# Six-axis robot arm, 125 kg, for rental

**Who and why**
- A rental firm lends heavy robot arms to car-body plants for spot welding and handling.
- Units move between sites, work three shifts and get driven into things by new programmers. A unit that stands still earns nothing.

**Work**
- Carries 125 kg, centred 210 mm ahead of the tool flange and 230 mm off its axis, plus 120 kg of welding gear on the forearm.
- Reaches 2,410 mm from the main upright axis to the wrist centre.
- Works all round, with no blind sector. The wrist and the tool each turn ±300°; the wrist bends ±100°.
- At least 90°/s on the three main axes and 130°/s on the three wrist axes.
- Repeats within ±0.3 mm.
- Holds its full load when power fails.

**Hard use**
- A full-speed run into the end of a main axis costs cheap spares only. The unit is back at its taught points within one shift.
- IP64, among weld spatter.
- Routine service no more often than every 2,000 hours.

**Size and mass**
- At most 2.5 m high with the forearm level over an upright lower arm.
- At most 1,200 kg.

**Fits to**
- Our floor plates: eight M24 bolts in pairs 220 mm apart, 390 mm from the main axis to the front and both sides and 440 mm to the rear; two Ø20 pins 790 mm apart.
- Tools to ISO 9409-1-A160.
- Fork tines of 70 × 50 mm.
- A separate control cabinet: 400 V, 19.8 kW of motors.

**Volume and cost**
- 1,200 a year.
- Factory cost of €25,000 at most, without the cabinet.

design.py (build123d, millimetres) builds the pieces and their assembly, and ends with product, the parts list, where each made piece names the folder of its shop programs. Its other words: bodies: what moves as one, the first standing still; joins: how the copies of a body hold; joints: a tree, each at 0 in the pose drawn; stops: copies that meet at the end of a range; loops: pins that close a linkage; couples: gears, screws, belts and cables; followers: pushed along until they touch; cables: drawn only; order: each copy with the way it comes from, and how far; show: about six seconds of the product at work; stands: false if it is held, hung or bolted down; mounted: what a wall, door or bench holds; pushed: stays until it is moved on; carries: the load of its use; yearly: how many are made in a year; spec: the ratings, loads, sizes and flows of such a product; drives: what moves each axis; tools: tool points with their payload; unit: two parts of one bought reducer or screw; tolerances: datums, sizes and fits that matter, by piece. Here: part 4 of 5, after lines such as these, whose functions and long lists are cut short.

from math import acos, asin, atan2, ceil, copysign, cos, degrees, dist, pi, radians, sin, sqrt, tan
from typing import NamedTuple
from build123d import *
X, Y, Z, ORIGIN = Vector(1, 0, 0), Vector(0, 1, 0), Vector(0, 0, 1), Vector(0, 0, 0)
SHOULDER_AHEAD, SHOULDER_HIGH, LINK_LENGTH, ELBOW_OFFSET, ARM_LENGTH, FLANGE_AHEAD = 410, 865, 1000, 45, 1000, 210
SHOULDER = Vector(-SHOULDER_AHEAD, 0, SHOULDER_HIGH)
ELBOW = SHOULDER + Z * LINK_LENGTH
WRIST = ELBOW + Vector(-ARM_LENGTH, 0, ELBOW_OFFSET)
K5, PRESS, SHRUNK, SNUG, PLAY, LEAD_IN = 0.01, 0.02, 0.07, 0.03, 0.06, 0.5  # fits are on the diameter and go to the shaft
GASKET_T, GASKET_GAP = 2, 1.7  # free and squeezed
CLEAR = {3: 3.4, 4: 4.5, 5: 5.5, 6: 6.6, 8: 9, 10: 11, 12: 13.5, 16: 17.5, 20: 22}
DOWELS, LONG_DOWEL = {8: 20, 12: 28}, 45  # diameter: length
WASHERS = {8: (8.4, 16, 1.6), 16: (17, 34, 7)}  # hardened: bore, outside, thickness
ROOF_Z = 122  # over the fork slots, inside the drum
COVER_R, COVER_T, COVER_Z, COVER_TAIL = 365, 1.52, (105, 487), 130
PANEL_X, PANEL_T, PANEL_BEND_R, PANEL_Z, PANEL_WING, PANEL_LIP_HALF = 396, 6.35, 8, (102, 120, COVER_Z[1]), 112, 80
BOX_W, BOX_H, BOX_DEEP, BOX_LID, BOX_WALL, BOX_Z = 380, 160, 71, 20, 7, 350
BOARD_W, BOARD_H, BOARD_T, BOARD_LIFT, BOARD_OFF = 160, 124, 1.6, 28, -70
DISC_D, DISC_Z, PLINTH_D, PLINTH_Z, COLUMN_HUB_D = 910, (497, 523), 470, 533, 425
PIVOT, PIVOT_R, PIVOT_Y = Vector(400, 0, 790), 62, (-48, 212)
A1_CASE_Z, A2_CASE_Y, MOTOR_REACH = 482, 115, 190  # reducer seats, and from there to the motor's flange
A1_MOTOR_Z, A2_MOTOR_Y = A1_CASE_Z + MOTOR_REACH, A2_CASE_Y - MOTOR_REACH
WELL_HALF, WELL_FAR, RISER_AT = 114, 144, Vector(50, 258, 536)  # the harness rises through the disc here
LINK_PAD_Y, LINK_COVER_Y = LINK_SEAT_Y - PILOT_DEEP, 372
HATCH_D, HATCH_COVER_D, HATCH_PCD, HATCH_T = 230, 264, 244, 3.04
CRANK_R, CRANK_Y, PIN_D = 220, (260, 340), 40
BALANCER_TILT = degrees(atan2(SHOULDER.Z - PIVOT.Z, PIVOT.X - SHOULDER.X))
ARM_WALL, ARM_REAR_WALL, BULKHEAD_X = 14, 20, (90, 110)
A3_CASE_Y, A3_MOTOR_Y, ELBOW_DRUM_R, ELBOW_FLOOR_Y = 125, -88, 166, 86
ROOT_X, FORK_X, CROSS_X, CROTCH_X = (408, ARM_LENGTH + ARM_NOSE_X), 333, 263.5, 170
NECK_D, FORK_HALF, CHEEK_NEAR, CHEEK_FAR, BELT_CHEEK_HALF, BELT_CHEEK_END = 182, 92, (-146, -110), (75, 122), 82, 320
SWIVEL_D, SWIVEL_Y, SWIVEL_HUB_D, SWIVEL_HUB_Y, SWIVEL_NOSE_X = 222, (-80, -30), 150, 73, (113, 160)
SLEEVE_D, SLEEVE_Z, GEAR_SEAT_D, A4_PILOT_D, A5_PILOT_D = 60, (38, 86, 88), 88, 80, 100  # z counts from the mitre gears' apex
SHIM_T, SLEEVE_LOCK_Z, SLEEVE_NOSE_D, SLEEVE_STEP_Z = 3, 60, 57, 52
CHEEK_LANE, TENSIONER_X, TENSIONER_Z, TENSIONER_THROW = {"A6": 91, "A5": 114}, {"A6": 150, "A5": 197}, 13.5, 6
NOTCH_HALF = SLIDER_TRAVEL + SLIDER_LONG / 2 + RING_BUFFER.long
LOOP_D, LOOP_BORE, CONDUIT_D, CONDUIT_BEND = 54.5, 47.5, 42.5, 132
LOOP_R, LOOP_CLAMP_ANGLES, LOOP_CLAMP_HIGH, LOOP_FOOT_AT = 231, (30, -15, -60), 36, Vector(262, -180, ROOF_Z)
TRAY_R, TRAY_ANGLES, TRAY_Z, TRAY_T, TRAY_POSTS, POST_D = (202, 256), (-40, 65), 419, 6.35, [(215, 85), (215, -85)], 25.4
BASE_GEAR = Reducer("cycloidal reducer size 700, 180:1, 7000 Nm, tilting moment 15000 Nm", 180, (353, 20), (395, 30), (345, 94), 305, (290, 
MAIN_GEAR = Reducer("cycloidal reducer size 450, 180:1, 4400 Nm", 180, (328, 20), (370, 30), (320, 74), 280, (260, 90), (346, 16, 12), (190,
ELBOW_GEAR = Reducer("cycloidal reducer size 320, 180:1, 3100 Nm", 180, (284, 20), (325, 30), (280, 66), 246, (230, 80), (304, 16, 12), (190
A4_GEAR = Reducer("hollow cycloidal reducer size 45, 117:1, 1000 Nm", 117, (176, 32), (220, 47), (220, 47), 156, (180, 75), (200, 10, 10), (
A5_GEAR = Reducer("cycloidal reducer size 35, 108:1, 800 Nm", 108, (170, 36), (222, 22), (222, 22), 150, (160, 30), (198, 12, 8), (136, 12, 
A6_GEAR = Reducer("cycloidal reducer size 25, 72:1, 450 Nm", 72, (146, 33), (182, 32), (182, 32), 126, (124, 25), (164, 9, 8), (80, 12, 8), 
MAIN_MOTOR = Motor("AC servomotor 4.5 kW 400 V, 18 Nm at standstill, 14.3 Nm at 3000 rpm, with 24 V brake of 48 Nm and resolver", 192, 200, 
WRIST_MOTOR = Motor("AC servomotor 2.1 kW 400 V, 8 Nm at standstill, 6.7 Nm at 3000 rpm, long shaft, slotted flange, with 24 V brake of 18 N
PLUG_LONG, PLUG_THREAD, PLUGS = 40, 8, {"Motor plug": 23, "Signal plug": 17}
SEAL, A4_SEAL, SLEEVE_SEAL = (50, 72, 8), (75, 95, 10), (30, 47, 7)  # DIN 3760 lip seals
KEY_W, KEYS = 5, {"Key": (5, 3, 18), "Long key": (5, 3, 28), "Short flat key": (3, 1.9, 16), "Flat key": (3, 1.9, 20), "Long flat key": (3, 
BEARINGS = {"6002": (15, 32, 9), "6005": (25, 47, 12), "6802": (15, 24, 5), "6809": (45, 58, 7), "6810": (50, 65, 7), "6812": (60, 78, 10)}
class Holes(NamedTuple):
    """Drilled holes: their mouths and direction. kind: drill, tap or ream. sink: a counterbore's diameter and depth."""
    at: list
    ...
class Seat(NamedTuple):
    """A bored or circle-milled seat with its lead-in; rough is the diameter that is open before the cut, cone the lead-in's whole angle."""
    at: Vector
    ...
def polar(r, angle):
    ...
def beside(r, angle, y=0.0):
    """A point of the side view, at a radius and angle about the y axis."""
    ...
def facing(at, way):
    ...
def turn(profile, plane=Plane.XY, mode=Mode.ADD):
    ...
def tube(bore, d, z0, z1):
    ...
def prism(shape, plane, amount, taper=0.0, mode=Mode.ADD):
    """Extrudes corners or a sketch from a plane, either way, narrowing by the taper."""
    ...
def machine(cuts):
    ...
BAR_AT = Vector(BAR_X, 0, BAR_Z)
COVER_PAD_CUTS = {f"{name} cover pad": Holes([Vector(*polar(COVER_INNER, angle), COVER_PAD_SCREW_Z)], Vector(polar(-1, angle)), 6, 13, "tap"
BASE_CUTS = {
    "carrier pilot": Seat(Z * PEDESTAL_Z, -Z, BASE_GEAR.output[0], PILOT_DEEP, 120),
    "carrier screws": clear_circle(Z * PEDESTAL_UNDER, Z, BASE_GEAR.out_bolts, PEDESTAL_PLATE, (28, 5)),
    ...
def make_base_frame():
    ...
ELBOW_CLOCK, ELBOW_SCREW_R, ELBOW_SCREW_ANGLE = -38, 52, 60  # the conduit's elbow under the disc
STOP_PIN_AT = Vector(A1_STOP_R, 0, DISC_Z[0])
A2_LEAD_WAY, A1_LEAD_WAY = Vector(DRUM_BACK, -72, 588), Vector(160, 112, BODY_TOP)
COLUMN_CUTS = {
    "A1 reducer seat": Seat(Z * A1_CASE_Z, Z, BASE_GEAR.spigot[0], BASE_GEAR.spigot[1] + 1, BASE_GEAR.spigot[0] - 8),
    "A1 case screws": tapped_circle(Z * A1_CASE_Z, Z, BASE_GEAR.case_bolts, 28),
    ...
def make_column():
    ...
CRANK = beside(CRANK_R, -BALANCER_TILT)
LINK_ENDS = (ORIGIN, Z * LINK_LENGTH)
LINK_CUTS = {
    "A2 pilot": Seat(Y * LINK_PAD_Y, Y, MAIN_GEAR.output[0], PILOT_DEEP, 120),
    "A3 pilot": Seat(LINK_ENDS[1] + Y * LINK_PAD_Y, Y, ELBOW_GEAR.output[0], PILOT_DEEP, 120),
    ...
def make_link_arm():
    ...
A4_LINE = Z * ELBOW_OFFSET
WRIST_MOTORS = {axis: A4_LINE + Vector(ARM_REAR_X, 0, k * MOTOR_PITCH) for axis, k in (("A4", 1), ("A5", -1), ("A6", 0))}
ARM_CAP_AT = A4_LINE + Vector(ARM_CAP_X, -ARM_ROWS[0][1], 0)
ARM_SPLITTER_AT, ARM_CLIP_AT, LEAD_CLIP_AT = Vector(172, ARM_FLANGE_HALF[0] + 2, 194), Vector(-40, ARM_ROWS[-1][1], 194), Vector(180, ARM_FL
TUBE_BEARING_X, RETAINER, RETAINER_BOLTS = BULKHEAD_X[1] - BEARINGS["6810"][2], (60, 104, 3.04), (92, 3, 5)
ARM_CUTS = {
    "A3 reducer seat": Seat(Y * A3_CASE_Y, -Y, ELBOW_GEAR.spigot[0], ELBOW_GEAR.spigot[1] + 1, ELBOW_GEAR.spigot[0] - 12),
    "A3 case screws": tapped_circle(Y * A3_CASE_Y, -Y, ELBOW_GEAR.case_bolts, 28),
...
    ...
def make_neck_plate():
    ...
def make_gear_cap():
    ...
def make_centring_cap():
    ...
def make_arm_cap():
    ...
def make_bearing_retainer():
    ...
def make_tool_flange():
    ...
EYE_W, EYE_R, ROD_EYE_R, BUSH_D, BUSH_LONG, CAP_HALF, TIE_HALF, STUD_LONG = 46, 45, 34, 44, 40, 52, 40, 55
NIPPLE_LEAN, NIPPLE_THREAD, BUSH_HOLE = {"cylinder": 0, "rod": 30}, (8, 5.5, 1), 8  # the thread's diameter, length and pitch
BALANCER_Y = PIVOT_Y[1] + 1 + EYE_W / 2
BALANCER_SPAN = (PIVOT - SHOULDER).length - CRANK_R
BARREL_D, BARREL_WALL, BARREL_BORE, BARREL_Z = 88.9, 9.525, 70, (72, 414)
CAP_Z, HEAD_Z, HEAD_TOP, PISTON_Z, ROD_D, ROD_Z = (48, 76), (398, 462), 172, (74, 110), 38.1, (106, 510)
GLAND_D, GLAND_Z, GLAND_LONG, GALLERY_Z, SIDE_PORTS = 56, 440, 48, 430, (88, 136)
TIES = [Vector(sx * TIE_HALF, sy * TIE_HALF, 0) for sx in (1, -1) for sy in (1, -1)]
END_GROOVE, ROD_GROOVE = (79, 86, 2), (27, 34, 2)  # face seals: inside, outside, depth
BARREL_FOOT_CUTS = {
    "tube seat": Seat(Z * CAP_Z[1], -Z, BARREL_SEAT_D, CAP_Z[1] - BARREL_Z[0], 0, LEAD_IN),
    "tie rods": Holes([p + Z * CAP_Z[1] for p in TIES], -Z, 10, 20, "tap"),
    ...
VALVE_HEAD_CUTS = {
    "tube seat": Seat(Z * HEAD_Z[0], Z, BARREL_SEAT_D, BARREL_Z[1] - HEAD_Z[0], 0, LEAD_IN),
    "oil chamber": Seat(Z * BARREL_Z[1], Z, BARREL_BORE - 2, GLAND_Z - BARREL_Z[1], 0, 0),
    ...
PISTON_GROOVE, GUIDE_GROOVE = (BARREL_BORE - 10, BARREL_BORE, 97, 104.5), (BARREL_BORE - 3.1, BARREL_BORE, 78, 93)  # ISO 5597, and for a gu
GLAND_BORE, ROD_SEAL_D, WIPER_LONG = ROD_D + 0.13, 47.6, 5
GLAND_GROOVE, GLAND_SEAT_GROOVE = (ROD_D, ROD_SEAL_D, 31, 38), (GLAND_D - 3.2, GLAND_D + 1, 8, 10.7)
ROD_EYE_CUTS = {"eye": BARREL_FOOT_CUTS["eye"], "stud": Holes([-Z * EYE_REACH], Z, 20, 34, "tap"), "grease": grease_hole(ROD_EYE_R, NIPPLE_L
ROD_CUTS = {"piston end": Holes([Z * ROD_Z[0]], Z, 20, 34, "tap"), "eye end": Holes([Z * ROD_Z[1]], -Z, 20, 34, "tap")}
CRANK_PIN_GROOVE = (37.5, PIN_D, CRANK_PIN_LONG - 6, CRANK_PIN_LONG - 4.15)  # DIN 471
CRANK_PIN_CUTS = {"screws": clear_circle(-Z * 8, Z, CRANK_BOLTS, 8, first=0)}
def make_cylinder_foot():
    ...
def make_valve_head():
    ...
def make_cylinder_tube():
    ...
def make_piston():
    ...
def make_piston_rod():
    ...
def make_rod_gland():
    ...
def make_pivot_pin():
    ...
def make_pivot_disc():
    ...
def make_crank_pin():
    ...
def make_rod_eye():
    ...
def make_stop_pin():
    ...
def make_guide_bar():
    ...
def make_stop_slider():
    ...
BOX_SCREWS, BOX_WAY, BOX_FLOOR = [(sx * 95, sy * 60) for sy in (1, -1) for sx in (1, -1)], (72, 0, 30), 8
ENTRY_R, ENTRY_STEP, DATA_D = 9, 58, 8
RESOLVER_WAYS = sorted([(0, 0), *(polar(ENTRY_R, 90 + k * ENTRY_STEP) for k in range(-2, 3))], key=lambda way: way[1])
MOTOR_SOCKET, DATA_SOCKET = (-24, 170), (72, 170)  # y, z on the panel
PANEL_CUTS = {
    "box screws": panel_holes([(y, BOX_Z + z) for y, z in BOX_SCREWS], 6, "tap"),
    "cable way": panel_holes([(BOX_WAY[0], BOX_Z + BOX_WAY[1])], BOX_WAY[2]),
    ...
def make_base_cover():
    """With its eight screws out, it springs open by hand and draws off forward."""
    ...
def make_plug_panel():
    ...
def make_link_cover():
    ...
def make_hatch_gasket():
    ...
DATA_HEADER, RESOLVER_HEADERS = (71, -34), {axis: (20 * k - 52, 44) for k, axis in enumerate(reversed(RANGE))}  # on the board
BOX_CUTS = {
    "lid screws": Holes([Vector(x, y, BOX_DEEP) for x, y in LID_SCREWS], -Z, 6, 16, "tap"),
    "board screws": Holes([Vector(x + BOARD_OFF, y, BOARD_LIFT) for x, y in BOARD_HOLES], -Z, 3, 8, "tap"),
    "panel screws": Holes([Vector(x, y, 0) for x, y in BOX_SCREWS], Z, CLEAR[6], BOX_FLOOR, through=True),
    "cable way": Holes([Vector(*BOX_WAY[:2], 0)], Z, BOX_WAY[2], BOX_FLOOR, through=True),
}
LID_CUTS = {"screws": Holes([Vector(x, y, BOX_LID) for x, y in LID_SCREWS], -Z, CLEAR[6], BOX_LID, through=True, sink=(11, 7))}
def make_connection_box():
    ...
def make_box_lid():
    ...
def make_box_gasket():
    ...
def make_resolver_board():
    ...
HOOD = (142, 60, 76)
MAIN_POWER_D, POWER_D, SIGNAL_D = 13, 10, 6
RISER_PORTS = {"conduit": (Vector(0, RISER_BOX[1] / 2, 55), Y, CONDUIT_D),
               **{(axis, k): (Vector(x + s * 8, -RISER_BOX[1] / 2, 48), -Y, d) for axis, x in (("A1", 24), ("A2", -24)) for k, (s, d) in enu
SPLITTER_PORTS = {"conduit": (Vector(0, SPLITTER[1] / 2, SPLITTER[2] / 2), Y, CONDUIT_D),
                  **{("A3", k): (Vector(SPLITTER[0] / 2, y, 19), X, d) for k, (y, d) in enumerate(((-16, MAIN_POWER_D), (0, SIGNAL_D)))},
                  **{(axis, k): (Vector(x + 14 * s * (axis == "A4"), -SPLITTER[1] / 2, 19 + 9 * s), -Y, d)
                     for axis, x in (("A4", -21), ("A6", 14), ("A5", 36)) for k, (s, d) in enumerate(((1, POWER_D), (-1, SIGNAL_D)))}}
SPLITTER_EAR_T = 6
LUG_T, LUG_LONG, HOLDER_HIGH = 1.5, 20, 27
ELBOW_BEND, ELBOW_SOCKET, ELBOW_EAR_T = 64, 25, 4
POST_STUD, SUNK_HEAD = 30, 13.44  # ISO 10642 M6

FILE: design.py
POST_CUTS = {"stud": Holes([Z * ROOF_Z], Z, 10, 18, "tap"), "screw": Holes([Z * TRAY_Z], -Z, 6, 16, "tap")}
TRAY_CUTS = {y: Seat(Vector(x, y, TRAY_T), -Z, CLEAR[6], TRAY_T, lead=(SUNK_HEAD - CLEAR[6]) / 2) for x, y in TRAY_POSTS}
TRAY = [(*polar(r, TRAY_ANGLES[0] + k * (TRAY_ANGLES[1] - TRAY_ANGLES[0]) / 7), 8 if k in (0, 7) else 100) for r, way in zip(TRAY_R, (-1, 1)) for k in range(8)[::way]]


def make_loop_tray():
    with BuildPart() as part:
        prism(TRAY, Plane.XY, TRAY_T)
        machine(TRAY_CUTS)
    return part.part


def make_tray_post():
    return turned(tube(0, POST_D, ROOF_Z, TRAY_Z), cuts=POST_CUTS)


def make_countersunk_screw(d, long):
    with BuildPart() as part:
        turn([(0, -long), (d, -long), (d, (d - SUNK_HEAD) / 2), (SUNK_HEAD, 0), (0, 0)])
        prism([polar(4 / sqrt(3), 60 * k) for k in range(6)], Plane.XY, -2.5, mode=Mode.SUBTRACT)
    return part.part

def make_dowel(d, long):
    return turned([(0, 0), (d, 0, LEAD_IN), (d, long, LEAD_IN), (0, long)])


SCREW_HEAD = {3: (5.5, 2.5), 4: (7, 3), 5: (8.5, 4), 6: (10, 5), 8: (13, 6), 10: (16, 8), 12: (18, 10), 16: (24, 14), 20: (30, 17)}  # ISO 4762: head, key


def make_screw(d, long):
    head, key = SCREW_HEAD[d]
    with BuildPart() as part:
        turn([(0, -long), (d, -long), (d, 0), (head, 0), (head, d, d / 10), (0, d)])
        prism([polar(key / sqrt(3), 60 * k) for k in range(6)], Plane.XY.offset(d), -d / 2, mode=Mode.SUBTRACT)
    return part.part


def make_nut(d, flats, high):
    with BuildPart() as part:
        prism([polar(flats / sqrt(3), 60 * k) for k in range(6)], Plane.XY, high)
        Hole(d / 2)
    return part.part


# ---------------------------------------------------------------- where each copy sits, and the order of assembly
PLACES, BODIES, JOINS = {}, {"base": []}, []
FLIP = Rot(180, 0, 0)


def frame(at, way):
    return facing(at, way).location


def axis_of(place, local=Z):
    return (place * Pos(local)).position - place.position


def copy(piece, body, *places):
    """Records copies of a piece on a body, and gives their names."""
    known = PLACES.setdefault(piece, [])
    names = [f"{piece}-{len(known) + k + 1}" for k in range(len(places))]
    known += places
    BODIES.setdefault(body, []).extend(names)
    return names


def put(names, way=None, travel=0):
    return {"put": names, **({"from": tuple(round(v, 6) for v in way), "travel": travel} if way else {})}


def group(name, steps, way=None, travel=0):
    return [{"group": name, "steps": steps}, put(["@" + name], way, travel)]


def join(a, b, how="press"):
    JOINS.append([a[0], b[0], how])
    return a


def screws(d, long, body, place, holes, grip=None):
    """Screws in a set of holes: heads in their counterbores or at their mouths, or a grip's length before tapped ones."""
    down = (holes.sink[1] if holes.sink else 0) if grip is None else -grip
    return put(copy(f"Screw M{d}x{long}", body, *(place * frame(at + holes.into * down, -holes.into) for at in holes.at)), axis_of(place, -holes.into), long + d + max(down, 0))


def on_washers(d, long, body, place, holes):
    """Screws whose heads bear on aluminium through hardened washers."""
    thick = WASHERS[d][2]
    washers = copy(f"Washer M{d}", body, *(place * frame(at + holes.into * holes.sink[1], -holes.into) for at in holes.at))
    return [put(washers, axis_of(place, -holes.into), 30), screws(d, long, body, place, holes, thick - holes.sink[1])]


def dowels(body, place, holes, housing):
    long = DOWELS[holes.d]
    pins = [join(copy(f"Dowel {holes.d}x{long}", body, place * frame(at + holes.into * long / 2, -holes.into)), housing)[0] for at in holes.at]
    return put(pins, axis_of(place, -holes.into), long)


def screwed_in(piece, body, place, holes, travel=30):
    return put(copy(piece, body, *(place * frame(at + holes.into * (holes.sink[1] if holes.sink else 0), -holes.into) for at in holes.at)), axis_of(place, -holes.into), travel)


def reducer(name, gear, place, fixed, moving, driving, clock=0):
    names = [n for part in ("case", "lip seal", "O-ring") for n in copy(f"{name} {part}", fixed, place)]
    names += copy(f"{name} main bearing", fixed, *(place * Pos(Z * z) for z, _ in gear_races(gear)))
    if gear is A4_GEAR:
        names += copy(f"{name} inner seal", moving, place * Pos(Z * A4_INNER_SEAL_Z) * FLIP)
    return names + copy(f"{name} carrier", moving, place) + copy(f"{name} input gear", driving, place * Rot(0, 0, clock))


def motor(size, place, fixed, rotor, clock=0):
    return [n for part in ("motor", "stator", "brake", "resolver") for n in copy(f"{size} {part}", fixed, place * Rot(0, 0, clock))] + copy(f"{size} rotor", rotor, place)


def bearing(size, place, shaft, shaft_body, housing, housing_body):
    return join(copy(f"Bearing {size} inner", shaft_body, place), shaft) + join(copy(f"Bearing {size} outer", housing_body, place), housing)


def shaft(name, body, place):
    """A shaft's copy, and for each of its hubs the steps that lay the keys in."""
    names = copy(name, body, place)
    return names, [[put(join(copy(key, body, at * Pos(d / 2 - KEYS[key][1], 0, z)), names), axis_of(at, X), 5) for at in (place, place * Rot(0, 0, 180))[:count]] for key, d, z, count in SHAFTS[name].keys]


def circlip(groove, body, place, on, way, travel=10):
    return put(join(copy(f"Circlip {groove[1] - 1}", body, place * Pos(Z * (groove[2] + 0.05))), on, "snap"), axis_of(place, Z * way), travel)


def pulley(name, body, place, lane, flipped, way, travel):
    """A pulley slides over its keys. A set screw is tightened after it, on the bench."""
    size = PULLEYS[name]
    at = place * (Pos(Z * (lane + size.wide)) * FLIP if flipped else Pos(Z * lane))
    tops = [Vector(-size.bore / 2 - SET_SCREW[1], 0, hole.at[0].Z) for hole in size.cuts.values()]
    return [put(copy(name, body, at), way, travel), *(put(copy("Set screw", body, at * frame(top, -X)), axis_of(at, -X), 30) for top in tops)]


def lock_screw(body, holes):
    at = holes.at[0]
    return put(copy("Lock screw", body, AT_WRIST * Pos(at.X, at.Y, SLEEVE_WAIST[0] / 2 + LOCK_SCREW[1])), Z, 60)


def earth(body, place, holes):
    return [screwed_in("Earth lug", body, place, holes), screws(6, 12, body, place, holes, LUG_T)]


HERE, AT_LINK, AT_ARM, AT_WRIST = Location(), Pos(SHOULDER), Pos(ELBOW), Pos(WRIST)
AT_BOX = frame(Vector(PANEL_X, 0, BOX_Z), X)
AT_BALANCER = Plane(PIVOT + Y * BALANCER_Y, x_dir=beside(1, 90 - BALANCER_TILT), z_dir=beside(1, 180 - BALANCER_TILT)).location
AT_TUBES, AT_SPLITTER = frame(WRIST + APEX, X), frame(ELBOW + ARM_SPLITTER_AT, Y) * Rot(0, 0, 90)
AT_GEAR = {"A1": frame(Z * A1_CASE_Z, -Z), "A2": frame(SHOULDER + Y * A2_CASE_Y, Y), "A3": frame(ELBOW + Y * A3_CASE_Y, Y),
           "A4": frame(WRIST + X * ROOT_X[0], -X), "A5": frame(WRIST + Y * SWIVEL_Y[0], -Y), "A6": frame(WRIST + SWIVEL_FACE, -X)}
AT_MOTOR = {"A1": frame(Z * A1_MOTOR_Z, -Z), "A2": frame(SHOULDER + Y * A2_MOTOR_Y, Y), "A3": frame(ELBOW + Y * A3_MOTOR_Y, Y),
            **{axis: frame(ELBOW + at, -X) for axis, at in WRIST_MOTORS.items()}}
MOTOR_CLOCK = {"A1": -90, "A3": -45}


def motor_plugs(axis):
    return [AT_MOTOR[axis] * Rot(0, 0, MOTOR_CLOCK.get(axis, 0)) * socket.location for socket in motor_sockets(WRIST_MOTOR if axis in WRIST_MOTORS else MAIN_MOTOR)]


def plug_in(axis, body):
    return put([copy(name, body, place)[0] for name, place in zip(PLUGS, motor_plugs(axis))], axis_of(motor_plugs(axis)[0]), 14)


def main_drive(axis, name, gear, body, other, place, cuts):
    """Seal, reducer and motor of a main axis, all on one casting."""
    out, seat = axis_of(AT_GEAR[axis]), cuts[f"{axis} seal seat"]
    back = seat.depth - SEAL[2] * (seat.into.dot(out) > 0)
    seal = join(copy("Input seal", body, place * frame(seat.at + seat.into * back, out)), BODIES[body])
    servo = motor("Main", AT_MOTOR[axis], body, f"{axis} rotor", MOTOR_CLOCK.get(axis, 0))
    return [put(seal, -seat.into, 40), dowels(body, place, cuts[f"{axis} case dowel"], BODIES[body]),
            put(reducer(name, gear, AT_GEAR[axis], body, other, f"{axis} rotor"), out, 260), screws(12, 55, body, place, cuts[f"{axis} case screws"], gear.flange[1]),
            put(servo, -out, 160), screws(12, 35, body, place, cuts[f"{axis} motor screws"], MAIN_MOTOR.flange_t), plug_in(axis, body)]


def trailing_stop_steps():
    """A1 turns more than once round: the column's pin pushes this slider along its bar onto either buffer."""
    bar = copy("Guide bar", "base", frame(BAR_AT, Y))
    buffers = [put(join(copy("Ring buffer", "base", frame(BAR_AT + Y * way * NOTCH_HALF, -Y * way)), bar), Y * way, 85) for way in (1, -1)]
    return [*group("trailing stop", [put(bar), put(copy("Stop slider", "trailing stop", Pos(BAR_AT)), Y, 200), *buffers], Z, 80),
            *(screws(16, 55, "base", HERE, BASE_CUTS[ear]) for ear in ("far ear", "near ear"))]


def loop_guide_steps():
    posts = [Pos(x, y) for x, y in TRAY_POSTS]
    return [put(copy("Post stud", "base", *(at * Pos(Z * (ROOF_Z + POST_STUD / 2)) for at in posts)), Z, 30), put(copy("Tray post", "base", *posts), Z, 30),
            put(copy("Loop clamp", "base", Pos(LOOP_FOOT_AT) * Rot(0, 0, 30)), Z, 30),
            put(copy("Loop tray", "base", Pos(Z * TRAY_Z)), Z, 20), put(copy("Tray screw", "base", *(at * Pos(Z * (TRAY_Z + TRAY_T)) for at in posts)), Z, 30)]


def base_steps():
    at_data, at_lid = frame(Vector(PANEL_X, *DATA_SOCKET), X), AT_BOX * Pos(Z * BOX_DEEP)
    casting, plate = copy("Base frame", "base", HERE), copy("Plug panel", "base", HERE)
    panel = [put(plate), put(copy("Data socket", "base", at_data), X, 25), put(copy("Socket nut", "base", at_data * Pos(-Z * PANEL_T) * FLIP), -X, 20)]
    return [put(casting), *trailing_stop_steps(), *earth("base", HERE, BASE_CUTS["earth"]), *loop_guide_steps(), dowels("base", HERE, BASE_CUTS["carrier dowel"], casting),
            put(copy("Base cover", "base", HERE), Z, 400), *(screws(6, 12, "base", HERE, pad, COVER_T) for pad in COVER_PAD_CUTS.values()),
            *group("plug panel", panel, Z, 400), screws(12, 25, "base", HERE, PANEL_CUTS["foot screws"]), dowels("base", HERE, BASE_CUTS["panel dowels"], casting),
            {"put": copy("Motor socket", "base", frame(Vector(PANEL_X - PANEL_T, *MOTOR_SOCKET), X)), "path": [(-45, 0, 0), (0, 0, 400)]},
            screws(4, 16, "base", HERE, PANEL_CUTS["socket screws"]), put(copy("Connection box", "base", AT_BOX), X, 20),
            put(copy("Sealing washer", "base", *(AT_BOX * Pos(x, y, BOX_FLOOR) for x, y in BOX_SCREWS)), X, 70), screws(6, 16, "base", HERE, PANEL_CUTS["box screws"], BOX_FLOOR + 1),
            put(join(copy("Cable entry", "base", AT_BOX * Pos(*BOX_WAY[:2])), plate, "snap"), X, 85),
            put(copy("Resolver board", "base", AT_BOX * Pos(BOARD_OFF, 0, BOARD_LIFT)), X, 60), screws(3, 8, "base", AT_BOX, BOX_CUTS["board screws"], BOARD_T),
            put(copy("Box gasket", "base", at_lid), X, 10), put(copy("Box lid", "base", at_lid), X, 20), screws(6, 25, "base", at_lid, LID_CUTS["screws"]),
            *(screws(6, 8, "base", HERE, PANEL_CUTS[wing], COVER_T) for wing in ("far wing", "near wing"))]


def column_steps():
    column = copy("Column", "column", HERE)
    steps = [put(column), *main_drive("A1", "Base reducer", BASE_GEAR, "column", "base", HERE, COLUMN_CUTS),
             put(join(copy("Stop pin", "column", Pos(STOP_PIN_AT)), column), -Z, 100), screwed_in("Taper plug", "column", HERE, COLUMN_CUTS["A1 oil"]),
             screwed_in("Taper plug", "column", AT_GEAR["A1"], gear_case_cuts(BASE_GEAR)["oil drain"]),
             put(copy("Conduit elbow", "column", Pos(RISER_AT.X, RISER_AT.Y, DISC_Z[0]) * Rot(0, 0, ELBOW_CLOCK)), -Z, 35), screws(5, 16, "column", HERE, COLUMN_CUTS["elbow screws"], ELBOW_EAR_T),
             put(copy("Loop clamp", "column", *(Rot(0, 0, angle) * frame(Vector(LOOP_R, 0, DISC_Z[0]), -Z) * Rot(0, 0, 90) for angle in LOOP_CLAMP_ANGLES)), -Z, 20)]
    return [*group("column", steps, Z, 200), screws(16, 50, "base", HERE, BASE_CUTS["carrier screws"])]


def shoulder_steps():
    return [*main_drive("A2", "Main reducer", MAIN_GEAR, "column", "link arm", HERE, COLUMN_CUTS), screwed_in("Oil plug", "column", HERE, COLUMN_CUTS["oil plugs"]),
            screwed_in("Gauge cartridge", "column", HERE, COLUMN_CUTS["gauge"]),
            put(copy("Riser box", "column", Pos(RISER_AT)), Z, 20), screws(6, 16, "column", HERE, COLUMN_CUTS["splitter screws"], SPLITTER_EAR_T)]


def link_steps():
    link = copy("Link arm", "link arm", AT_LINK)
    steps = [put(link), *earth("link arm", AT_LINK, LINK_CUTS["earth"])]
    for axis, buffer in (("A2", "Buffer"), ("A3", "Elbow buffer")):
        steps += [dowels("link arm", AT_LINK, LINK_CUTS[f"{axis} dowel"], link), *(screwed_in(buffer, "link arm", AT_LINK, LINK_CUTS[f"{axis} {hole} buffer"]) for hole in ("left", "right")),
                  screwed_in("Long gauge cartridge", "link arm", AT_LINK, LINK_CUTS[f"{axis} gauge"], 80)]
    return [*group("link arm", steps, Y, 100), *on_washers(16, 55, "link arm", AT_LINK, LINK_CUTS["A2 screws"])]


def arm_steps():
    arm = copy("Arm", "arm", AT_ARM)
    steps = [put(arm), *main_drive("A3", "Elbow reducer", ELBOW_GEAR, "arm", "link arm", AT_ARM, ARM_CUTS), dowels("arm", AT_ARM, ARM_CUTS["wrist dowel"], arm),
             *(screwed_in("Taper plug", "arm", AT_ARM, ARM_CUTS[hole]) for hole in ("oil filler", "oil drain")),
             put(copy("Harness splitter", "arm", AT_SPLITTER), Y, 20), screws(6, 16, "arm", AT_ARM, ARM_CUTS["splitter screws"], SPLITTER_EAR_T),
             put(copy("Conduit holder", "arm", frame(ELBOW + ARM_CLIP_AT, Y), frame(ELBOW + LEAD_CLIP_AT, Y) * Rot(0, 0, 90)), Y, 20)]
    return [*group("arm", steps, -Y, 120), *on_washers(16, 55, "link arm", AT_LINK, LINK_CUTS["A3 screws"])]


def tube_steps():
    """The two tube pulleys are locked together on their bearing. With the wrist on, both tubes go in from behind, each free to turn until its key is found."""
    arm, at = BODIES["arm"], lambda axis, z: AT_TUBES * Pos(Z * (LANE[axis] + z))
    (outer, (front_key, rear_key)), (middle, (middle_key,)) = shaft("A4 drive tube", "A4 shaft", AT_TUBES), shaft("A5 drive tube", "A5 shaft", AT_TUBES)
    (a4, a4_screw), (a5, a5_screw) = (pulley(f"{axis} tube pulley", f"{axis} shaft", AT_TUBES, LANE[axis], False, X, 40) for axis in ("A4", "A5"))
    pulleys = [put(a4["put"]), put(bearing("6809", at("A4", A4_PULLEY.wide - A4_PULLEY.seat[1]), a5["put"], "A5 shaft", a4["put"], "A4 shaft"), X, 20),
               put(join(copy("Circlip 58", "A4 shaft", at("A4", A4_PULLEY.wide)), a4["put"], "snap"), X, 10), a5,
               put(join(copy("Circlip 45", "A5 shaft", at("A5", A5_PULLEY.snap_groove[2] + SNUG)), a5["put"], "snap"), -X, 30)]
    outer_tube = [put(outer), put(bearing("6810", AT_TUBES * Pos(Z * TUBE_BEARING_Z), outer, "A4 shaft", arm, "arm"), X, 50), *front_key, *rear_key,
                  put(copy("Bearing retainer", "arm", frame(ELBOW + A4_LINE + X * BULKHEAD_X[1], X)), X, 40)]
    tubes = [put(middle), *middle_key, *group("tube pulleys", pulleys, X, 70), a5_screw, *group("A4 tube", outer_tube, -X, 700), a4_screw]
    steps = [*group("drive tubes", tubes, X, 820), screws(5, 12, "arm", AT_ARM, ARM_CUTS["retainer screws"], RETAINER[2])]
    # Each belt is laid on through the two open seats. Its motor enters the loop at the slack end of its slots, is levered outward to the gauge's reading, and screwed tight.
    for axis, toward in (("A4", 90), ("A5", -90)):
        servo = motor("Wrist", AT_MOTOR[axis], "arm", f"{axis} rotor")
        lane = Pos(WRIST_MOTORS[axis] - WRIST_MOTORS["A6"]) * AT_TUBES
        steps += [{"put": copy("Motor belt", "arm", AT_TUBES * Pos(Z * LANE[axis]) * Rot(0, 0, toward)), "in_place": "threaded"},
                  *group(f"{axis} motor", [put(servo), *pulley("Motor pulley", f"{axis} rotor", lane, LANE[axis], True, -X, 60)], X, 100),
                  screws(10, 30, "arm", AT_ARM, ARM_CUTS[f"{axis} motor screws"], WRIST_MOTOR.flange_t), plug_in(axis, "arm")]
    # The collar shuts the inner tube's slotted end on the motor's shaft.
    servo, inner = motor("Wrist", AT_MOTOR["A6"], "arm", "A6 shaft"), shaft("A6 drive tube", "A6 shaft", AT_TUBES)[0]
    at_collar = AT_TUBES * Pos(Z * (TUBE_Z["A5"][1] + 1.5))
    steps += group("A6 motor", [put(servo), put(join(inner, servo[-1:], "clamp"), -X, 60), put(join(copy("Clamping collar", "A6 shaft", at_collar), inner, "clamp"), -X, 700),
                                screws(5, 16, "A6 shaft", at_collar, COLLAR_CUTS["head"])], X, 720)
    return steps + [screws(10, 30, "arm", AT_ARM, ARM_CUTS["A6 motor screws"], WRIST_MOTOR.flange_t), plug_in("A6", "arm"), put(join(copy("Arm cap", "arm", frame(ELBOW + ARM_CAP_AT, Y)), arm), -Y, 20)]


def needle_end(place, end, body, hollow):
    """The needle cage in a hollow shaft's outer end, and the lip seal that shuts it in with the oil."""
    seal = place * Pos(Z * (end - SHAFT_SEAL[1]))
    return [put(copy("Needle cage", body, seal * Pos(-Z * NEEDLE[1])), axis_of(place), 25), put(join(copy("Shaft seal", body, seal), hollow), axis_of(place), 25)]


def plugged_end(place, end, body, hollow):
    """Where no shaft runs through a hollow one, a cup plug is pressed down to the race's shoulder."""
    return [put(join(copy("Shaft plug", body, place * Pos(Z * (end - SHAFT_SEAL[1] - NEEDLE[1]))), hollow), axis_of(place), 25)]


def thrust_bearing(place, bodies, travel):
    """An axial needle cage between its two race washers, laid on one after the other. bodies: what each washer turns with."""
    stack = (("Thrust washer", bodies[0], 0), ("Thrust cage", bodies[0], THRUST_WASHER_T), ("Thrust washer", bodies[1], THRUST_ROOM - THRUST_WASHER_T))
    return [put(copy(name, body, place * Pos(Z * z)), axis_of(place), travel) for name, body, z in stack]


def cartridge(place, body, housing, housing_body, wheel="Small mitre wheel", needle=True, cheek=None):
    """A hollow shaft with its mitre gear, on two bearings in a sleeve. The idler's sleeve also carries the bearing in the fork's cheek."""
    out = axis_of(place)
    hollow, (gear_key, drive_keys) = shaft("Hollow shaft", body, place)
    sleeve = copy("Bearing sleeve", housing_body, place)
    inner, outer = (put(bearing("6005", place * Pos(Z * z), hollow, body, sleeve, housing_body), out, 55) for z in (40, 72))
    steps = [put(sleeve), inner, put(join(copy("Sleeve seal", housing_body, place * Pos(Z * 68) * FLIP), sleeve), out, 35), put(hollow, out, 75), outer,
             put(join(copy("Circlip 47", housing_body, place * Pos(Z * SLEEVE_GROOVE[2])), sleeve, "snap"), out, 30), *gear_key, *drive_keys, put(join(copy(wheel, body, place), hollow), -out, 30),
             circlip(SHAFTS["Hollow shaft"].grooves[0], body, place, hollow, -1), *(needle_end if needle else plugged_end)(place, HOLLOW_END, body, hollow)]
    collar = SLEEVE_Z[1] - BEARINGS["6812"][2] * bool(cheek)
    if cheek:
        steps.append(put(bearing("6812", place * Pos(Z * collar), sleeve, housing_body, cheek, "fork"), -out, 75))
    else:
        join(sleeve, housing)
    return hollow, steps + [put(copy("Sleeve shim", housing_body, place * Pos(Z * (collar - SHIM_T))), -out, 75), put(copy("Sleeve O-ring", housing_body, place * Pos(Z * sum(SLEEVE_RING[2:]) / 2)), -out, 40)]


def swivel_steps():
    housing, flange = copy("Swivel housing", "swivel", AT_WRIST), copy("Tool flange", "flange", at_flange := frame(WRIST - X * FLANGE_AHEAD, -X))
    steps = [put(housing), *(screwed_in("Taper plug", "swivel", AT_WRIST, SWIVEL_CUTS[hole]) for hole in ("oil", "A6 oil filler", "A6 oil drain")),
             *(dowels("swivel", AT_WRIST, SWIVEL_CUTS[f"{axis} case dowel"], housing) for axis in ("A5", "A6")),
             *group("A6 input", cartridge(frame(WRIST, -X), "A6 input", housing, "swivel", needle=False)[1], -X, 150), lock_screw("swivel", SWIVEL_CUTS["A6 sleeve lock"]),
             put(reducer("A6 reducer", A6_GEAR, AT_GEAR["A6"], "swivel", "flange", "A6 input"), -X, 80), screws(8, 35, "swivel", AT_GEAR["A6"], gear_case_cuts(A6_GEAR)["screws"]),
             put(copy("Nose plate", "swivel", AT_GEAR["A6"]), Y, 20), *(screws(4, 8, "swivel", AT_GEAR["A6"], hole, NOSE_PLATE_T) for hole in NOSE_SCREWS.values()),
             *group("tool flange", [put(flange), dowels("flange", at_flange, FLANGE_CUTS["carrier dowel"], flange)], -X, 20), screws(8, 20, "flange", at_flange, FLANGE_CUTS["carrier screws"]),
             put(reducer("A5 reducer", A5_GEAR, AT_GEAR["A5"], "swivel", "fork", "A5 input"), -Y, 60), screws(8, 30, "swivel", AT_GEAR["A5"], gear_case_cuts(A5_GEAR)["screws"]),
             screwed_in("Gauge cartridge", "swivel", AT_GEAR["A6"], gear_case_cuts(A6_GEAR)["gauge"])]
    return housing, steps


def stub_steps(fork):
    """Both pinions on their stub shafts, one inside the other, in the neck plate."""
    plate, at = join(copy("Neck plate", "fork", AT_TUBES), fork), lambda z: AT_TUBES * Pos(Z * z)
    (a5, a5_keys), (a6, a6_keys) = shaft("A5 stub shaft", "A5 shaft", AT_TUBES), shaft("A6 stub shaft", "A6 shaft", AT_TUBES)
    return [put(plate), put(bearing("6005", at(LARGE_PINION.heel), a5, "A5 shaft", plate, "fork"), -X, 30), put(join(copy("Circlip 47", "fork", at(NECK_GROOVE[3] - 1.75)), plate, "snap"), -X, 20),
            put(join(copy("Sleeve seal", "fork", at(NECK_PLATE_Z[1]) * FLIP), plate), X, 15), put(a5, X, 50), *a5_keys[1], *a5_keys[0],
            put(join(copy("Large mitre pinion", "A5 shaft", AT_TUBES), a5), -X, 30), put(copy("Needle cage", "A5 shaft", at(LARGE_PINION.toe)), -X, 30),
            put(join(copy("Shaft seal", "A5 shaft", at(STUB_SEAL_Z)), a5), X, 25), put(a6, X, 240), *thrust_bearing(at(LARGE_PINION.toe) * FLIP, ("A5 shaft", "A6 shaft"), 30), *a6_keys[0],
            put(join(copy("Small mitre pinion", "A6 shaft", AT_TUBES), a6), -X, 30), put(bearing("6802", at(STUB_BEARING_Z), a6, "A6 shaft", a5, "A5 shaft"), X, 50),
            put(copy("Stub shim", "A6 shaft", at(STUB_END)), X, 50), *(circlip(groove, "A6 shaft", AT_TUBES, a6, way, 45) for groove, way in zip(SHAFTS["A6 stub shaft"].grooves, (-1, 1))), *a6_keys[1]]


def wrist_steps():
    fork = copy("Wrist fork", "fork", AT_WRIST)
    at_a5, at_a6 = (frame(WRIST + APEX, Y) * Rot(0, 0, 180 / size.teeth) for size in (LARGE_WHEEL, SMALL_WHEEL))
    at_input, at_idler, at_cap = frame(WRIST, Y), frame(WRIST, Y) * Rot(0, 0, 180 / SMALL_WHEEL.teeth), frame(WRIST + APEX, -Y)
    # the neck: A5's cross shaft from the near side, A6's from the far side, both pinions from behind
    rear, rear_keys = shaft("Cross shaft", "A5 cross shaft", at_a5)
    cap, (by_wheel, by_bearing, by_idler, under_pulley, over_pulley) = copy("Gear cap", "fork", at_cap), SHAFTS["Cross shaft"].grooves
    rear_hollow, rear_cartridge = cartridge(at_a6, "A6 cross shaft", fork, "fork")
    steps = [put(fork), screwed_in("Bumper", "fork", AT_WRIST, FORK_CUTS["bumpers"]), screwed_in("Taper plug", "fork", AT_WRIST, FORK_CUTS["oil"]), dowels("fork", AT_WRIST, FORK_CUTS["A4 dowel"], fork),
             *group("A5 cross shaft", [put(rear), put(bearing("6002", at_cap * Pos(Z * CAP_BEARING_Z), rear, "A5 cross shaft", cap, "fork"), -Y, 15), circlip(by_bearing, "A5 cross shaft", at_a5, rear, -1), put(cap, -Y, 20),
                                       put(join(copy("Circlip 32", "fork", at_cap * Pos(Z * (GEAR_CAP_GROOVE[2] + SNUG))), cap, "snap"), Y, 200),
                                       put(copy("Wheel shim", "A5 cross shaft", at_cap * Pos(Z * LARGE_WHEEL.heel)), Y, 200), *rear_keys[0],
                                       put(join(copy("Large mitre wheel", "A5 cross shaft", at_a5 * FLIP), rear), Y, 200), circlip(by_wheel, "A5 cross shaft", at_a5, rear, 1, 170),
                                       put(copy("Cap O-ring", "fork", at_cap * Pos(Z * sum(GEAR_CAP_RING[2:]) / 2)), -Y, 15)], -Y, 240),
             put(join(copy("Circlip 90", "fork", at_cap * Pos(-Z * CAP_RING[2])), fork, "snap"), -Y, 15),
             *group("A6 cross shaft", rear_cartridge, Y, 125), lock_screw("fork", FORK_CUTS["sleeve lock"]), *group("stub shafts", stub_steps(fork), X, 70)]
    # The ten long screws stay captive behind the fork. They are driven once the wrist is on the arm and before tubes and motors go in,
    # while A4 turns freely to bring each to the top. The order shows them home from the start
    a4_cuts, root = gear_case_cuts(A4_GEAR), copy("Wrist root", "arm", at_root := frame(WRIST + X * ROOT_X[0], X))
    steps += [*group("A4 gear", [put(reducer("A4 reducer", A4_GEAR, AT_GEAR["A4"], "arm", "fork", "A4 shaft")), screws(10, 170, "arm", AT_GEAR["A4"], a4_cuts["screws"]),
                                 screwed_in("Short gauge cartridge", "arm", AT_GEAR["A4"], a4_cuts["gauge"])], X, 240), screws(10, 120, "fork", AT_GEAR["A4"], gear_carrier_cuts(A4_GEAR)["screws"]),
              *group("wrist root", [put(root), put(join(copy("Root seal", "arm", at_root * Pos(Z * (ROOT_WALL[0] + A4_SEAL[2])) * FLIP), root), -X, 65), dowels("arm", at_root, ROOT_CUTS["case dowel"], root),
                                    *(screwed_in("Taper plug", "arm", at_root, ROOT_CUTS[hole]) for hole in ("oil filler", "oil drain"))], X, 160)]
    # the swivel slides in between the cheeks and is centred from both sides
    housing, swivel = swivel_steps()
    front, front_keys = shaft("Cross shaft", "A5 input", at_input)
    pivot_shaft = [put(front), circlip(by_idler, "A5 input", at_input, front, 1, 125), *thrust_bearing(at_input * Pos(Z * by_idler[3]), ("A5 input", "A5 input"), 125), *front_keys[0]]
    front_hollow, idler = cartridge(at_idler, "A6 idler", housing, "swivel", "Idler mitre wheel", cheek=fork)
    steps += [*group("swivel", swivel, -X, 230), put(join(copy("Centring cap", "fork", frame(WRIST + Y * CHEEK_NEAR[0], Y)), fork), -Y, 45),
              put(join(copy("Cheek dowel", "fork", frame(WRIST + FORK_CUTS["A5 dowel"].at[0] + Y, Y)), fork), -Y, 50), *on_washers(8, 40, "fork", AT_WRIST, FORK_CUTS["A5 screws"]),
              screwed_in("Gauge cartridge", "fork", AT_WRIST, FORK_CUTS["gauge"]), *group("A5 input", pivot_shaft, Y, 200), *group("A6 idler", idler, Y, 125), lock_screw("swivel", SWIVEL_CUTS["idler lock"])]
    # Two belts run in the far cheek. Each goes on slack with its two pulleys, which circlips hold; then its tensioner is set.
    drives = {"A6": ("Wrist belt", "Inner pulley", SHAFTS["Hollow shaft"].grooves[1], (("A6 cross shaft", at_a6, rear_hollow), ("A6 idler", at_idler, front_hollow))),
              "A5": ("Outer wrist belt", "Outer pulley", over_pulley, (("A5 cross shaft", at_a5, rear), ("A5 input", at_input, front)))}
    for axis, (belt, wheel, groove, ends) in drives.items():
        lane = at_input * Pos(Z * CHEEK_LANE[axis])
        drive, at_tensioner = [put(copy(belt, "fork", lane))], lane * Pos(*CHEEK_BELTS[axis][1][:2])
        for body, place, on in ends:
            drive += pulley(wheel, body, place, CHEEK_LANE[axis], on is front, Y if on is front else -Y, 25)
        if axis == "A5":
            steps += [*(circlip(under_pulley, *end, 1, 30) for end in ends), *rear_keys[1], *front_keys[1]]
        steps += [*group(f"{axis} belt", drive, Y, 55), *(circlip(groove, *end, 1, 30) for end in ends),
                  put(copy("Tensioner hub", "fork", at_tensioner) + copy("Tensioner wheel", f"{axis} tensioner", at_tensioner), Y, 40), screws(8, 25, "fork", at_tensioner, TENSIONER_CUTS["screw"])]
    at_gasket, at_cover = (frame(WRIST + Y * (CHEEK_FAR[1] + gap), Y) for gap in (0, GASKET_GAP))
    steps += [put(copy("Cover gasket", "fork", at_gasket), Y, 20), put(copy("Belt cover", "fork", at_cover), Y, 20), screws(5, 16, "fork", at_cover, BELT_COVER_CUTS["screw holes"])]
    return group("wrist", steps, -X, 150)

def balancer_steps():
    along, at = axis_of(AT_BALANCER), lambda z, x=0: AT_BALANCER * Pos(x, 0, z)
    foot, head = copy("Cylinder foot", "cylinder", AT_BALANCER), copy("Valve head", "cylinder", AT_BALANCER)
    end_seals = copy("Tube O-ring", "cylinder", at(BARREL_Z[0] - END_GROOVE[2] + 1.25), at(BARREL_Z[1] + END_GROOVE[2] - 1.25))
    piston, nose = copy("Piston", "rod", AT_BALANCER), join(copy("Rod gland", "cylinder", at(GLAND_Z)), head)
    rod = [put(piston), put(join(copy("Guide ring", "rod", at(GUIDE_GROOVE[2] + 0.1)), piston, "snap"), -along, 25), put(join(copy("Piston seal", "rod", at(PISTON_GROOVE[2])), piston, "snap"), along, 20),
           put(copy("Rod end O-ring", "rod", at(ROD_Z[0] - ROD_GROOVE[2] + 1.25)), along, 10), put(copy("Piston rod", "rod", AT_BALANCER), along, 10), screws(20, 40, "rod", AT_BALANCER, ROD_CUTS["piston end"], 11)]
    rings = [put(copy("Rod seal", "cylinder", at(GLAND_Z + GLAND_GROOVE[3]) * FLIP), along, 25), put(join(copy("Rod wiper", "cylinder", at(GLAND_Z + GLAND_LONG - WIPER_LONG)), nose), along, 10),
             put(copy("Gland O-ring", "cylinder", at(GLAND_Z + sum(GLAND_SEAT_GROOVE[2:]) / 2)), along, 45)]
    eye = copy("Rod eye", "rod", at(BALANCER_SPAN))
    bush = lambda body, centre, housing: put(join(copy("Eye bush", body, frame(centre + Y * (BALANCER_Y - BUSH_LONG / 2), Y) * Rot(0, 0, BALANCER_TILT + NIPPLE_LEAN[body] - 90)), housing), Y, 50)
    ports = {"Filling valve": "filler", "Pressure gauge": "gauge port", "Burst disc": "relief port", "Accumulator": "vessel port"}
    gland = [put(head), *group("gland", [put(nose), *rings], -along, 100), put(end_seals[1:], -along, 10), *(screwed_in(name, "cylinder", AT_BALANCER, VALVE_HEAD_CUTS[port]) for name, port in ports.items())]
    steps = [put(foot), bush("cylinder", PIVOT, foot), screwed_in("Grease nipple", "cylinder", AT_BALANCER, BARREL_FOOT_CUTS["grease"]),
             put(copy("Breather", "cylinder", AT_BALANCER * Pos(0, BARREL_FOOT_CUTS["breather"].at[0].Y, CAP_Z[0]) * FLIP), -along, 15), put(end_seals[:1], along, 10),
             put(copy("Cylinder tube", "cylinder", AT_BALANCER), along, 10), *group("rod", rod, along, 350),
             put(copy("Tie rod", "cylinder", *(AT_BALANCER * Pos(p + Z * (CAP_Z[1] - 16 + TIE_LONG)) for p in TIES)), along, 25), *group("head", gland, along, 450),
             put(copy("Nut M10", "cylinder", *(AT_BALANCER * Pos(p + Z * HEAD_Z[1]) for p in TIES)), along, 20), put(copy("Eye stud", "rod", at(ROD_Z[1] + STUD_LONG / 2)), along, 35),
             *group("rod eye", [put(eye), bush("rod", SHOULDER + CRANK, eye), screwed_in("Grease nipple", "rod", at(BALANCER_SPAN), ROD_EYE_CUTS["grease"])], along, 35)]
    at_pivot, at_crank = frame(PIVOT + Y * (BALANCER_Y + EYE_W / 2 + 1), -Y), frame(SHOULDER + CRANK + Y * CRANK_Y[1], -Y)
    crank_pin = copy("Crank pin", "link arm", at_crank)
    return [*group("counterbalance", steps, axis_of(AT_BALANCER, X), 160), put(copy("Pivot pin", "column", at_pivot), Y, 180), put(copy("Pivot disc", "column", frame(PIVOT + Y * PIVOT_Y[0], -Y)), -Y, 10),
            screws(20, 180, "column", HERE, COLUMN_CUTS["pivot screw"], 8), put(crank_pin, Y, 170), screws(8, 20, "link arm", at_crank, CRANK_PIN_CUTS["screws"]),
            put(join(copy("Circlip 40", "link arm", at_crank * Pos(Z * CRANK_PIN_GROOVE[2])), crank_pin, "snap"), -Y, 10)]


def cover_steps():
    steps = []
    for end in LINK_ENDS:
        at_gasket, place = (frame(SHOULDER + end + Y * (LINK_COVER_Y + gap), Y) for gap in (0, GASKET_GAP))
        cover = copy("Link cover", "link arm", place)
        steps += [put(copy("Hatch gasket", "link arm", at_gasket), Y, 10), put(cover, Y, 10), put(join(copy("Grommet", "link arm", place), cover, "snap"), Y, 15)]
    return steps + [screws(6, 16, "link arm", AT_LINK, LINK_CUTS["cover screws"], HATCH_T + GASKET_GAP)]


TIE_LONG = 415
# Screws are of class 10.9, and 12.9 on the reducers; tie rods and stud of 8.8. All go in with sealing thread locker.
# The link arm's are drawn to 90 kN, 135 MPa under their washers, and hold 12 kNm by friction; the fork's to 20 kN, and the tool flange's hold 1700 Nm.
# The reducers' screws into aluminium are drawn to 18 kN (M8), 28 kN (M10) and 45 kN (M12), and the motors' to half of that.
# Those in the pedestal are drawn to 110 kN, the pivot pin's to 40 kN and the piston's to 80 kN.
# Base and column are joined on a stand, which leaves the pedestal open from below.
ORDER = [*group("base and column", base_steps() + column_steps()), *shoulder_steps(), *link_steps(), *arm_steps(), *wrist_steps(), *tube_steps(), *balancer_steps(), *cover_steps()]


# ---------------------------------------------------------------- harness
EARTH = "#9acd32 plastic"


def cable(d, *points, finish="black rubber"):
    return {"d": d, "finish": finish, "through": [[body, tuple(round(v, 2) for v in Vector(at)), tuple(round(v, 3) for v in Vector(way).normalized())] for body, at, way in points]}


def round_base(r, angle, z, way):
    return Vector(*polar(r, angle), z), Vector(*polar(way, angle + 90), 0)


def port(ports, name):
    """Where a splitter's port lies in the robot."""
    return ((Pos(RISER_AT) if ports is RISER_PORTS else AT_SPLITTER) * Pos(ports[name][0])).position


def trunks():
    hood = Vector(PANEL_X - PANEL_T - HOOD[2] + 30, *MOTOR_SOCKET)
    way, header = Vector(PANEL_X, BOX_WAY[0], BOX_Z), lambda x, y: Vector(PANEL_X + BOARD_LIFT + BOARD_T, BOARD_OFF + x, BOX_Z + y)
    breakout = way + Vector(68, -40, 8)
    lug = lambda k: ((PLACES["Earth lug"][k] * Pos(0, LUG_LONG, 3.2)).position, axis_of(PLACES["Earth lug"][k], -Y))
    bend, hatch = CONDUIT_BEND, Y * (LINK_COVER_Y + 20)
    inside, twist = hatch - Y * bend, hatch + Y * 20
    low, high = ROOF_Z + LOOP_D / 2 + 1, DISC_Z[0] - LOOP_CLAMP_HIGH
    foot = ("base", LOOP_FOOT_AT + Z * LOOP_CLAMP_HIGH, polar(-1, 30))
    lower = [("base", *round_base(r, angle, low, -1)) for r, angle in ((236, -85), (226, -120))]
    roll = []
    for body, r, turned_by in (("base", 224, 0), ("base", 220, 45), ("base", 216, 90), ("column", 222, 135)):
        drop, ahead = polar((high - low) / 2, turned_by)
        at, along = round_base(r, -165 - degrees(ahead / r), (low + high) / 2 - drop, -drop)
        roll.append((body, at, along + Z * ahead))
    upper = [("column", *round_base(LOOP_R, angle, high, 1)) for angle in (-165, -110, *reversed(LOOP_CLAMP_ANGLES))]
    riser, leg, rise = port(RISER_PORTS, "conduit"), Vector(-330, 0, 10), beside(1, 60)
    across, forward, lane = Vector(SHOULDER.X - riser.X, 0, SHOULDER.Z - riser.Z).normalized(), leg.normalized(), Y * (ARM_CLIP_AT.Y + HOLDER_HIGH)
    into_link = [("column", riser, Y), ("column", riser + (across + Y) * (twist.Y + bend - riser.Y), across), ("column", SHOULDER + twist + (Y - across) * bend, across), ("column", SHOULDER + twist, -Y),
                 ("link arm", SHOULDER + hatch, -Y), ("link arm", SHOULDER + inside + Z * bend, Z)]
    on_arm = [(twist, Y), (twist + (forward + Y) * bend, forward), (twist + leg + (Y - forward) * bend, forward), (twist + leg, -Y), (leg + lane + Y * bend, -Y), (leg + lane + rise * bend, rise),
              (lane + Vector(leg.X + (rise.X + rise.Z) * bend, 0, ARM_CLIP_AT.Z), X), (ARM_CLIP_AT + Y * HOLDER_HIGH, X)]
    return [
        # the loop in its corrugated conduit, which rolls round the pedestal between the base's clamp and the column's
        cable(LOOP_D, ("base", hood - Y * HOOD[0] / 2, (-0.5, -1, 0)), foot, *lower, *roll, *upper,
              ("column", Vector(RISER_AT.X, RISER_AT.Y, high) + polar(ELBOW_BEND + ELBOW_SOCKET, ELBOW_CLOCK), polar(-1, ELBOW_CLOCK))),
        # from the column's riser box into the link arm on A2, out of it on A3, and round the elbow drum to the arm's splitter
        cable(CONDUIT_D, *into_link, ("link arm", ELBOW + inside - Z * bend, Z), ("link arm", ELBOW + hatch, Y), *(("arm", ELBOW + at, way) for at, way in on_arm), ("arm", port(SPLITTER_PORTS, "conduit"), X)),
        # data socket to the board, and the six screened resolver leads, which leave the conduit between the base's clamp and the hood
        cable(DATA_D, ("base", (PANEL_X - 18, *DATA_SOCKET), -X), ("base", (345, way.Y, 225), Z), ("base", (345, way.Y, 305), Z), ("base", way + Vector(-12, 0, -ENTRY_R), X), ("base", way + Vector(30, 0, -ENTRY_R), X),
              ("base", way + Vector(66, -35, -14), -Y), ("base", header(*DATA_HEADER), -X)),
        *(cable(SIGNAL_D, ("base", foot[1] + Vector(44 - v, 34 + u, LOOP_D / 2 - SIGNAL_D), (0.3, 0.5, 1)), ("base", (312 - v, -40, 250 - u), (0.1, 1, 0.2)), ("base", (328 - v, way.Y - 12 + u, 305), (0, 0.4, 1)),
                ("base", way + Vector(-12, u, v), X), ("base", way + Vector(30, u, v), X), ("base", breakout + Vector(u, 0, v), -Y), ("base", header(*at), -X))
          for (u, v), at in zip(RESOLVER_WAYS, RESOLVER_HEADERS.values())),
        # earth wires to the base frame and, inside the conduit, to the link arm; column and arm are earthed through their motors' bare seats
        cable(4, ("base", hood + Y * HOOD[0] / 2, Y), ("base", (322, 130, 150), (-0.2, 1, -0.3)), ("base", (299, 162, 135), -X), ("base", *lug(0)), finish=EARTH),
        cable(4, *into_link, ("link arm", ELBOW + inside - Z * 2 * bend, Z), ("link arm", ELBOW + Vector(50, 256, -52), (0.5, -0.6, 0.6)), ("link arm", *lug(1)), finish=EARTH),
    ]


def motor_leads():
    """A power lead, which also feeds the brake, and a resolver lead for each motor."""
    leads = []
    for k, d in enumerate((POWER_D, SIGNAL_D)):
        s = 1 - 2 * k
        plug = lambda axis: ((motor_plugs(axis)[k] * Pos(Z * PLUG_LONG)).position, axis_of(motor_plugs(axis)[k]))
        routes = {
            "A1": [(A1_LEAD_WAY + Vector(0, -8 * s, 20), -Z), (A1_LEAD_WAY + Vector(0, -8 * s, -70), -Z), (port(RISER_PORTS, ("A1", k)) + Vector(6, -40, 2), (-0.3, 1, -0.1)), (port(RISER_PORTS, ("A1", k)), Y)],
            "A2": [((-258 - 8 * s, -170, 690 - 10 * s), (0.1, 0.75, -0.65)), (A2_LEAD_WAY + Vector(-32, -9, -8 * s), X), (A2_LEAD_WAY + Vector(6, -9, -8 * s), X), ((-84, -20, 588 - 8 * s), Y),
                   ((-60, 80, 584 - 8 * s), (0.7, 0.7, 0)), (port(RISER_PORTS, ("A2", k)), Y)],
            "A3": [(ELBOW + Vector(215 + 8 * s, -190, -90), (0.1, 0.6, -0.8)), (ELBOW + Vector(222 + 8 * s, -70, -203), Y), (ELBOW + Vector(222 + 8 * s, 60, -203), Y), (ELBOW + Vector(212 + 8 * s, 105, -155), (-0.25, 0, 1)),
                   (ELBOW + Vector(180 + 8 * s, 105, 0), Z), (port(SPLITTER_PORTS, ("A3", k)), Z)],
        }
        for axis, x in (("A4", 0), ("A6", 265), ("A5", 254)):
            end = port(SPLITTER_PORTS, (axis, k))
            routes[axis] = [(Vector(ELBOW.X + x, end.Y, at), Z) for at in (plug(axis)[0].Z + 52, end.Z - 52) if x] + [(end, -X)]
        for axis, route in routes.items():
            leads.append(cable(MAIN_POWER_D if d == POWER_D and axis not in WRIST_MOTORS else d, *(("column" if axis in ("A1", "A2") else "arm", *point) for point in (plug(axis), *route))))
    return leads


GEARS = {"Base reducer": BASE_GEAR, "Main reducer": MAIN_GEAR, "Elbow reducer": ELBOW_GEAR, "A4 reducer": A4_GEAR, "A5 reducer": A5_GEAR, "A6 reducer": A6_GEAR}
MOTORS = {"Main": MAIN_MOTOR, "Wrist": WRIST_MOTOR}


def placed(name, piece):
    return [place * piece for place in PLACES[name]]


if __name__ == "__main__":
    gears = {name: gear_parts(gear) for name, gear in GEARS.items()}
    motors = {name: motor_parts(size) for name, size in MOTORS.items()}
    bearings = {size: bearing_rings(size) for size in BEARINGS}
    assembly = Compound(children=[
        *placed("Base frame", make_base_frame()),  # Base frame
        *placed("Column", make_column()),  # Column
        *placed("Link arm", make_link_arm()),  # Link arm
        *placed("Arm", make_arm()),  # Arm
        *placed("Wrist root", make_wrist_root()),  # Wrist root
        *placed("Wrist fork", make_wrist_fork()),  # Wrist fork
        *placed("Swivel housing", make_swivel_housing()),  # Swivel housing
        *placed("Belt cover", make_belt_cover()),  # Belt cover
        *placed("Tool flange", make_tool_flange()),  # Tool flange
        *placed("Base cover", make_base_cover()),  # Base cover
        *placed("Plug panel", make_plug_panel()),  # Plug panel
        *placed("Link cover", make_link_cover()),  # Link cover
        *placed("Connection box", make_connection_box()),  # Connection box
        *placed("Box lid", make_box_lid()),  # Box lid
        *placed("Box gasket", make_box_gasket()),  # Box gasket
        *placed("Cover gasket", make_cover_gasket()),  # Cover gasket
        *placed("Hatch gasket", make_hatch_gasket()),  # Hatch gasket
        *placed("Resolver board", make_resolver_board()),  # Resolver board
        *placed("Bearing sleeve", make_bearing_sleeve()),  # Bearing sleeve
        *placed("Neck plate", make_neck_plate()),  # Neck plate
        *placed("Gear cap", make_gear_cap()),  # Gear cap
        *placed("Centring cap", make_centring_cap()),  # Centring cap
        *placed("Arm cap", make_arm_cap()),  # Arm cap
        *placed("Nose plate", make_nose_plate()),  # Nose plate
        *placed("Bearing retainer", make_bearing_retainer()),  # Bearing retainer
        *placed("Loop tray", make_loop_tray()),  # Loop tray
        *placed("Tray post", make_tray_post()),  # Tray post
        *placed("Cylinder foot", make_cylinder_foot()),  # Cylinder foot
        *placed("Cylinder tube", make_cylinder_tube()),  # Cylinder tube
        *placed("Valve head", make_valve_head()),  # Valve head
        *placed("Piston", make_piston()),  # Piston
        *placed("Piston rod", make_piston_rod()),  # Piston rod
        *placed("Rod gland", make_rod_gland()),  # Rod gland
        *placed("Rod eye", make_rod_eye()),  # Rod eye
        *placed("Pivot pin", make_pivot_pin()),  # Pivot pin
        *placed("Pivot disc", make_pivot_disc()),  # Pivot disc
        *placed("Crank pin", make_crank_pin()),  # Crank pin
        *placed("Stop pin", make_stop_pin()),  # Stop pin
        *placed("Guide bar", make_guide_bar()),  # Guide bar
        *placed("Stop slider", make_stop_slider()),  # Stop slider
        *placed("A4 drive tube", make_shaft("A4 drive tube")),  # A4 drive tube
        *placed("A5 drive tube", make_shaft("A5 drive tube")),  # A5 drive tube
        *placed("A6 drive tube", make_shaft("A6 drive tube")),  # A6 drive tube
        *placed("A5 stub shaft", make_shaft("A5 stub shaft")),  # A5 stub shaft
        *placed("A6 stub shaft", make_shaft("A6 stub shaft")),  # A6 stub shaft
        *placed("Cross shaft", make_shaft("Cross shaft")),  # Cross shaft
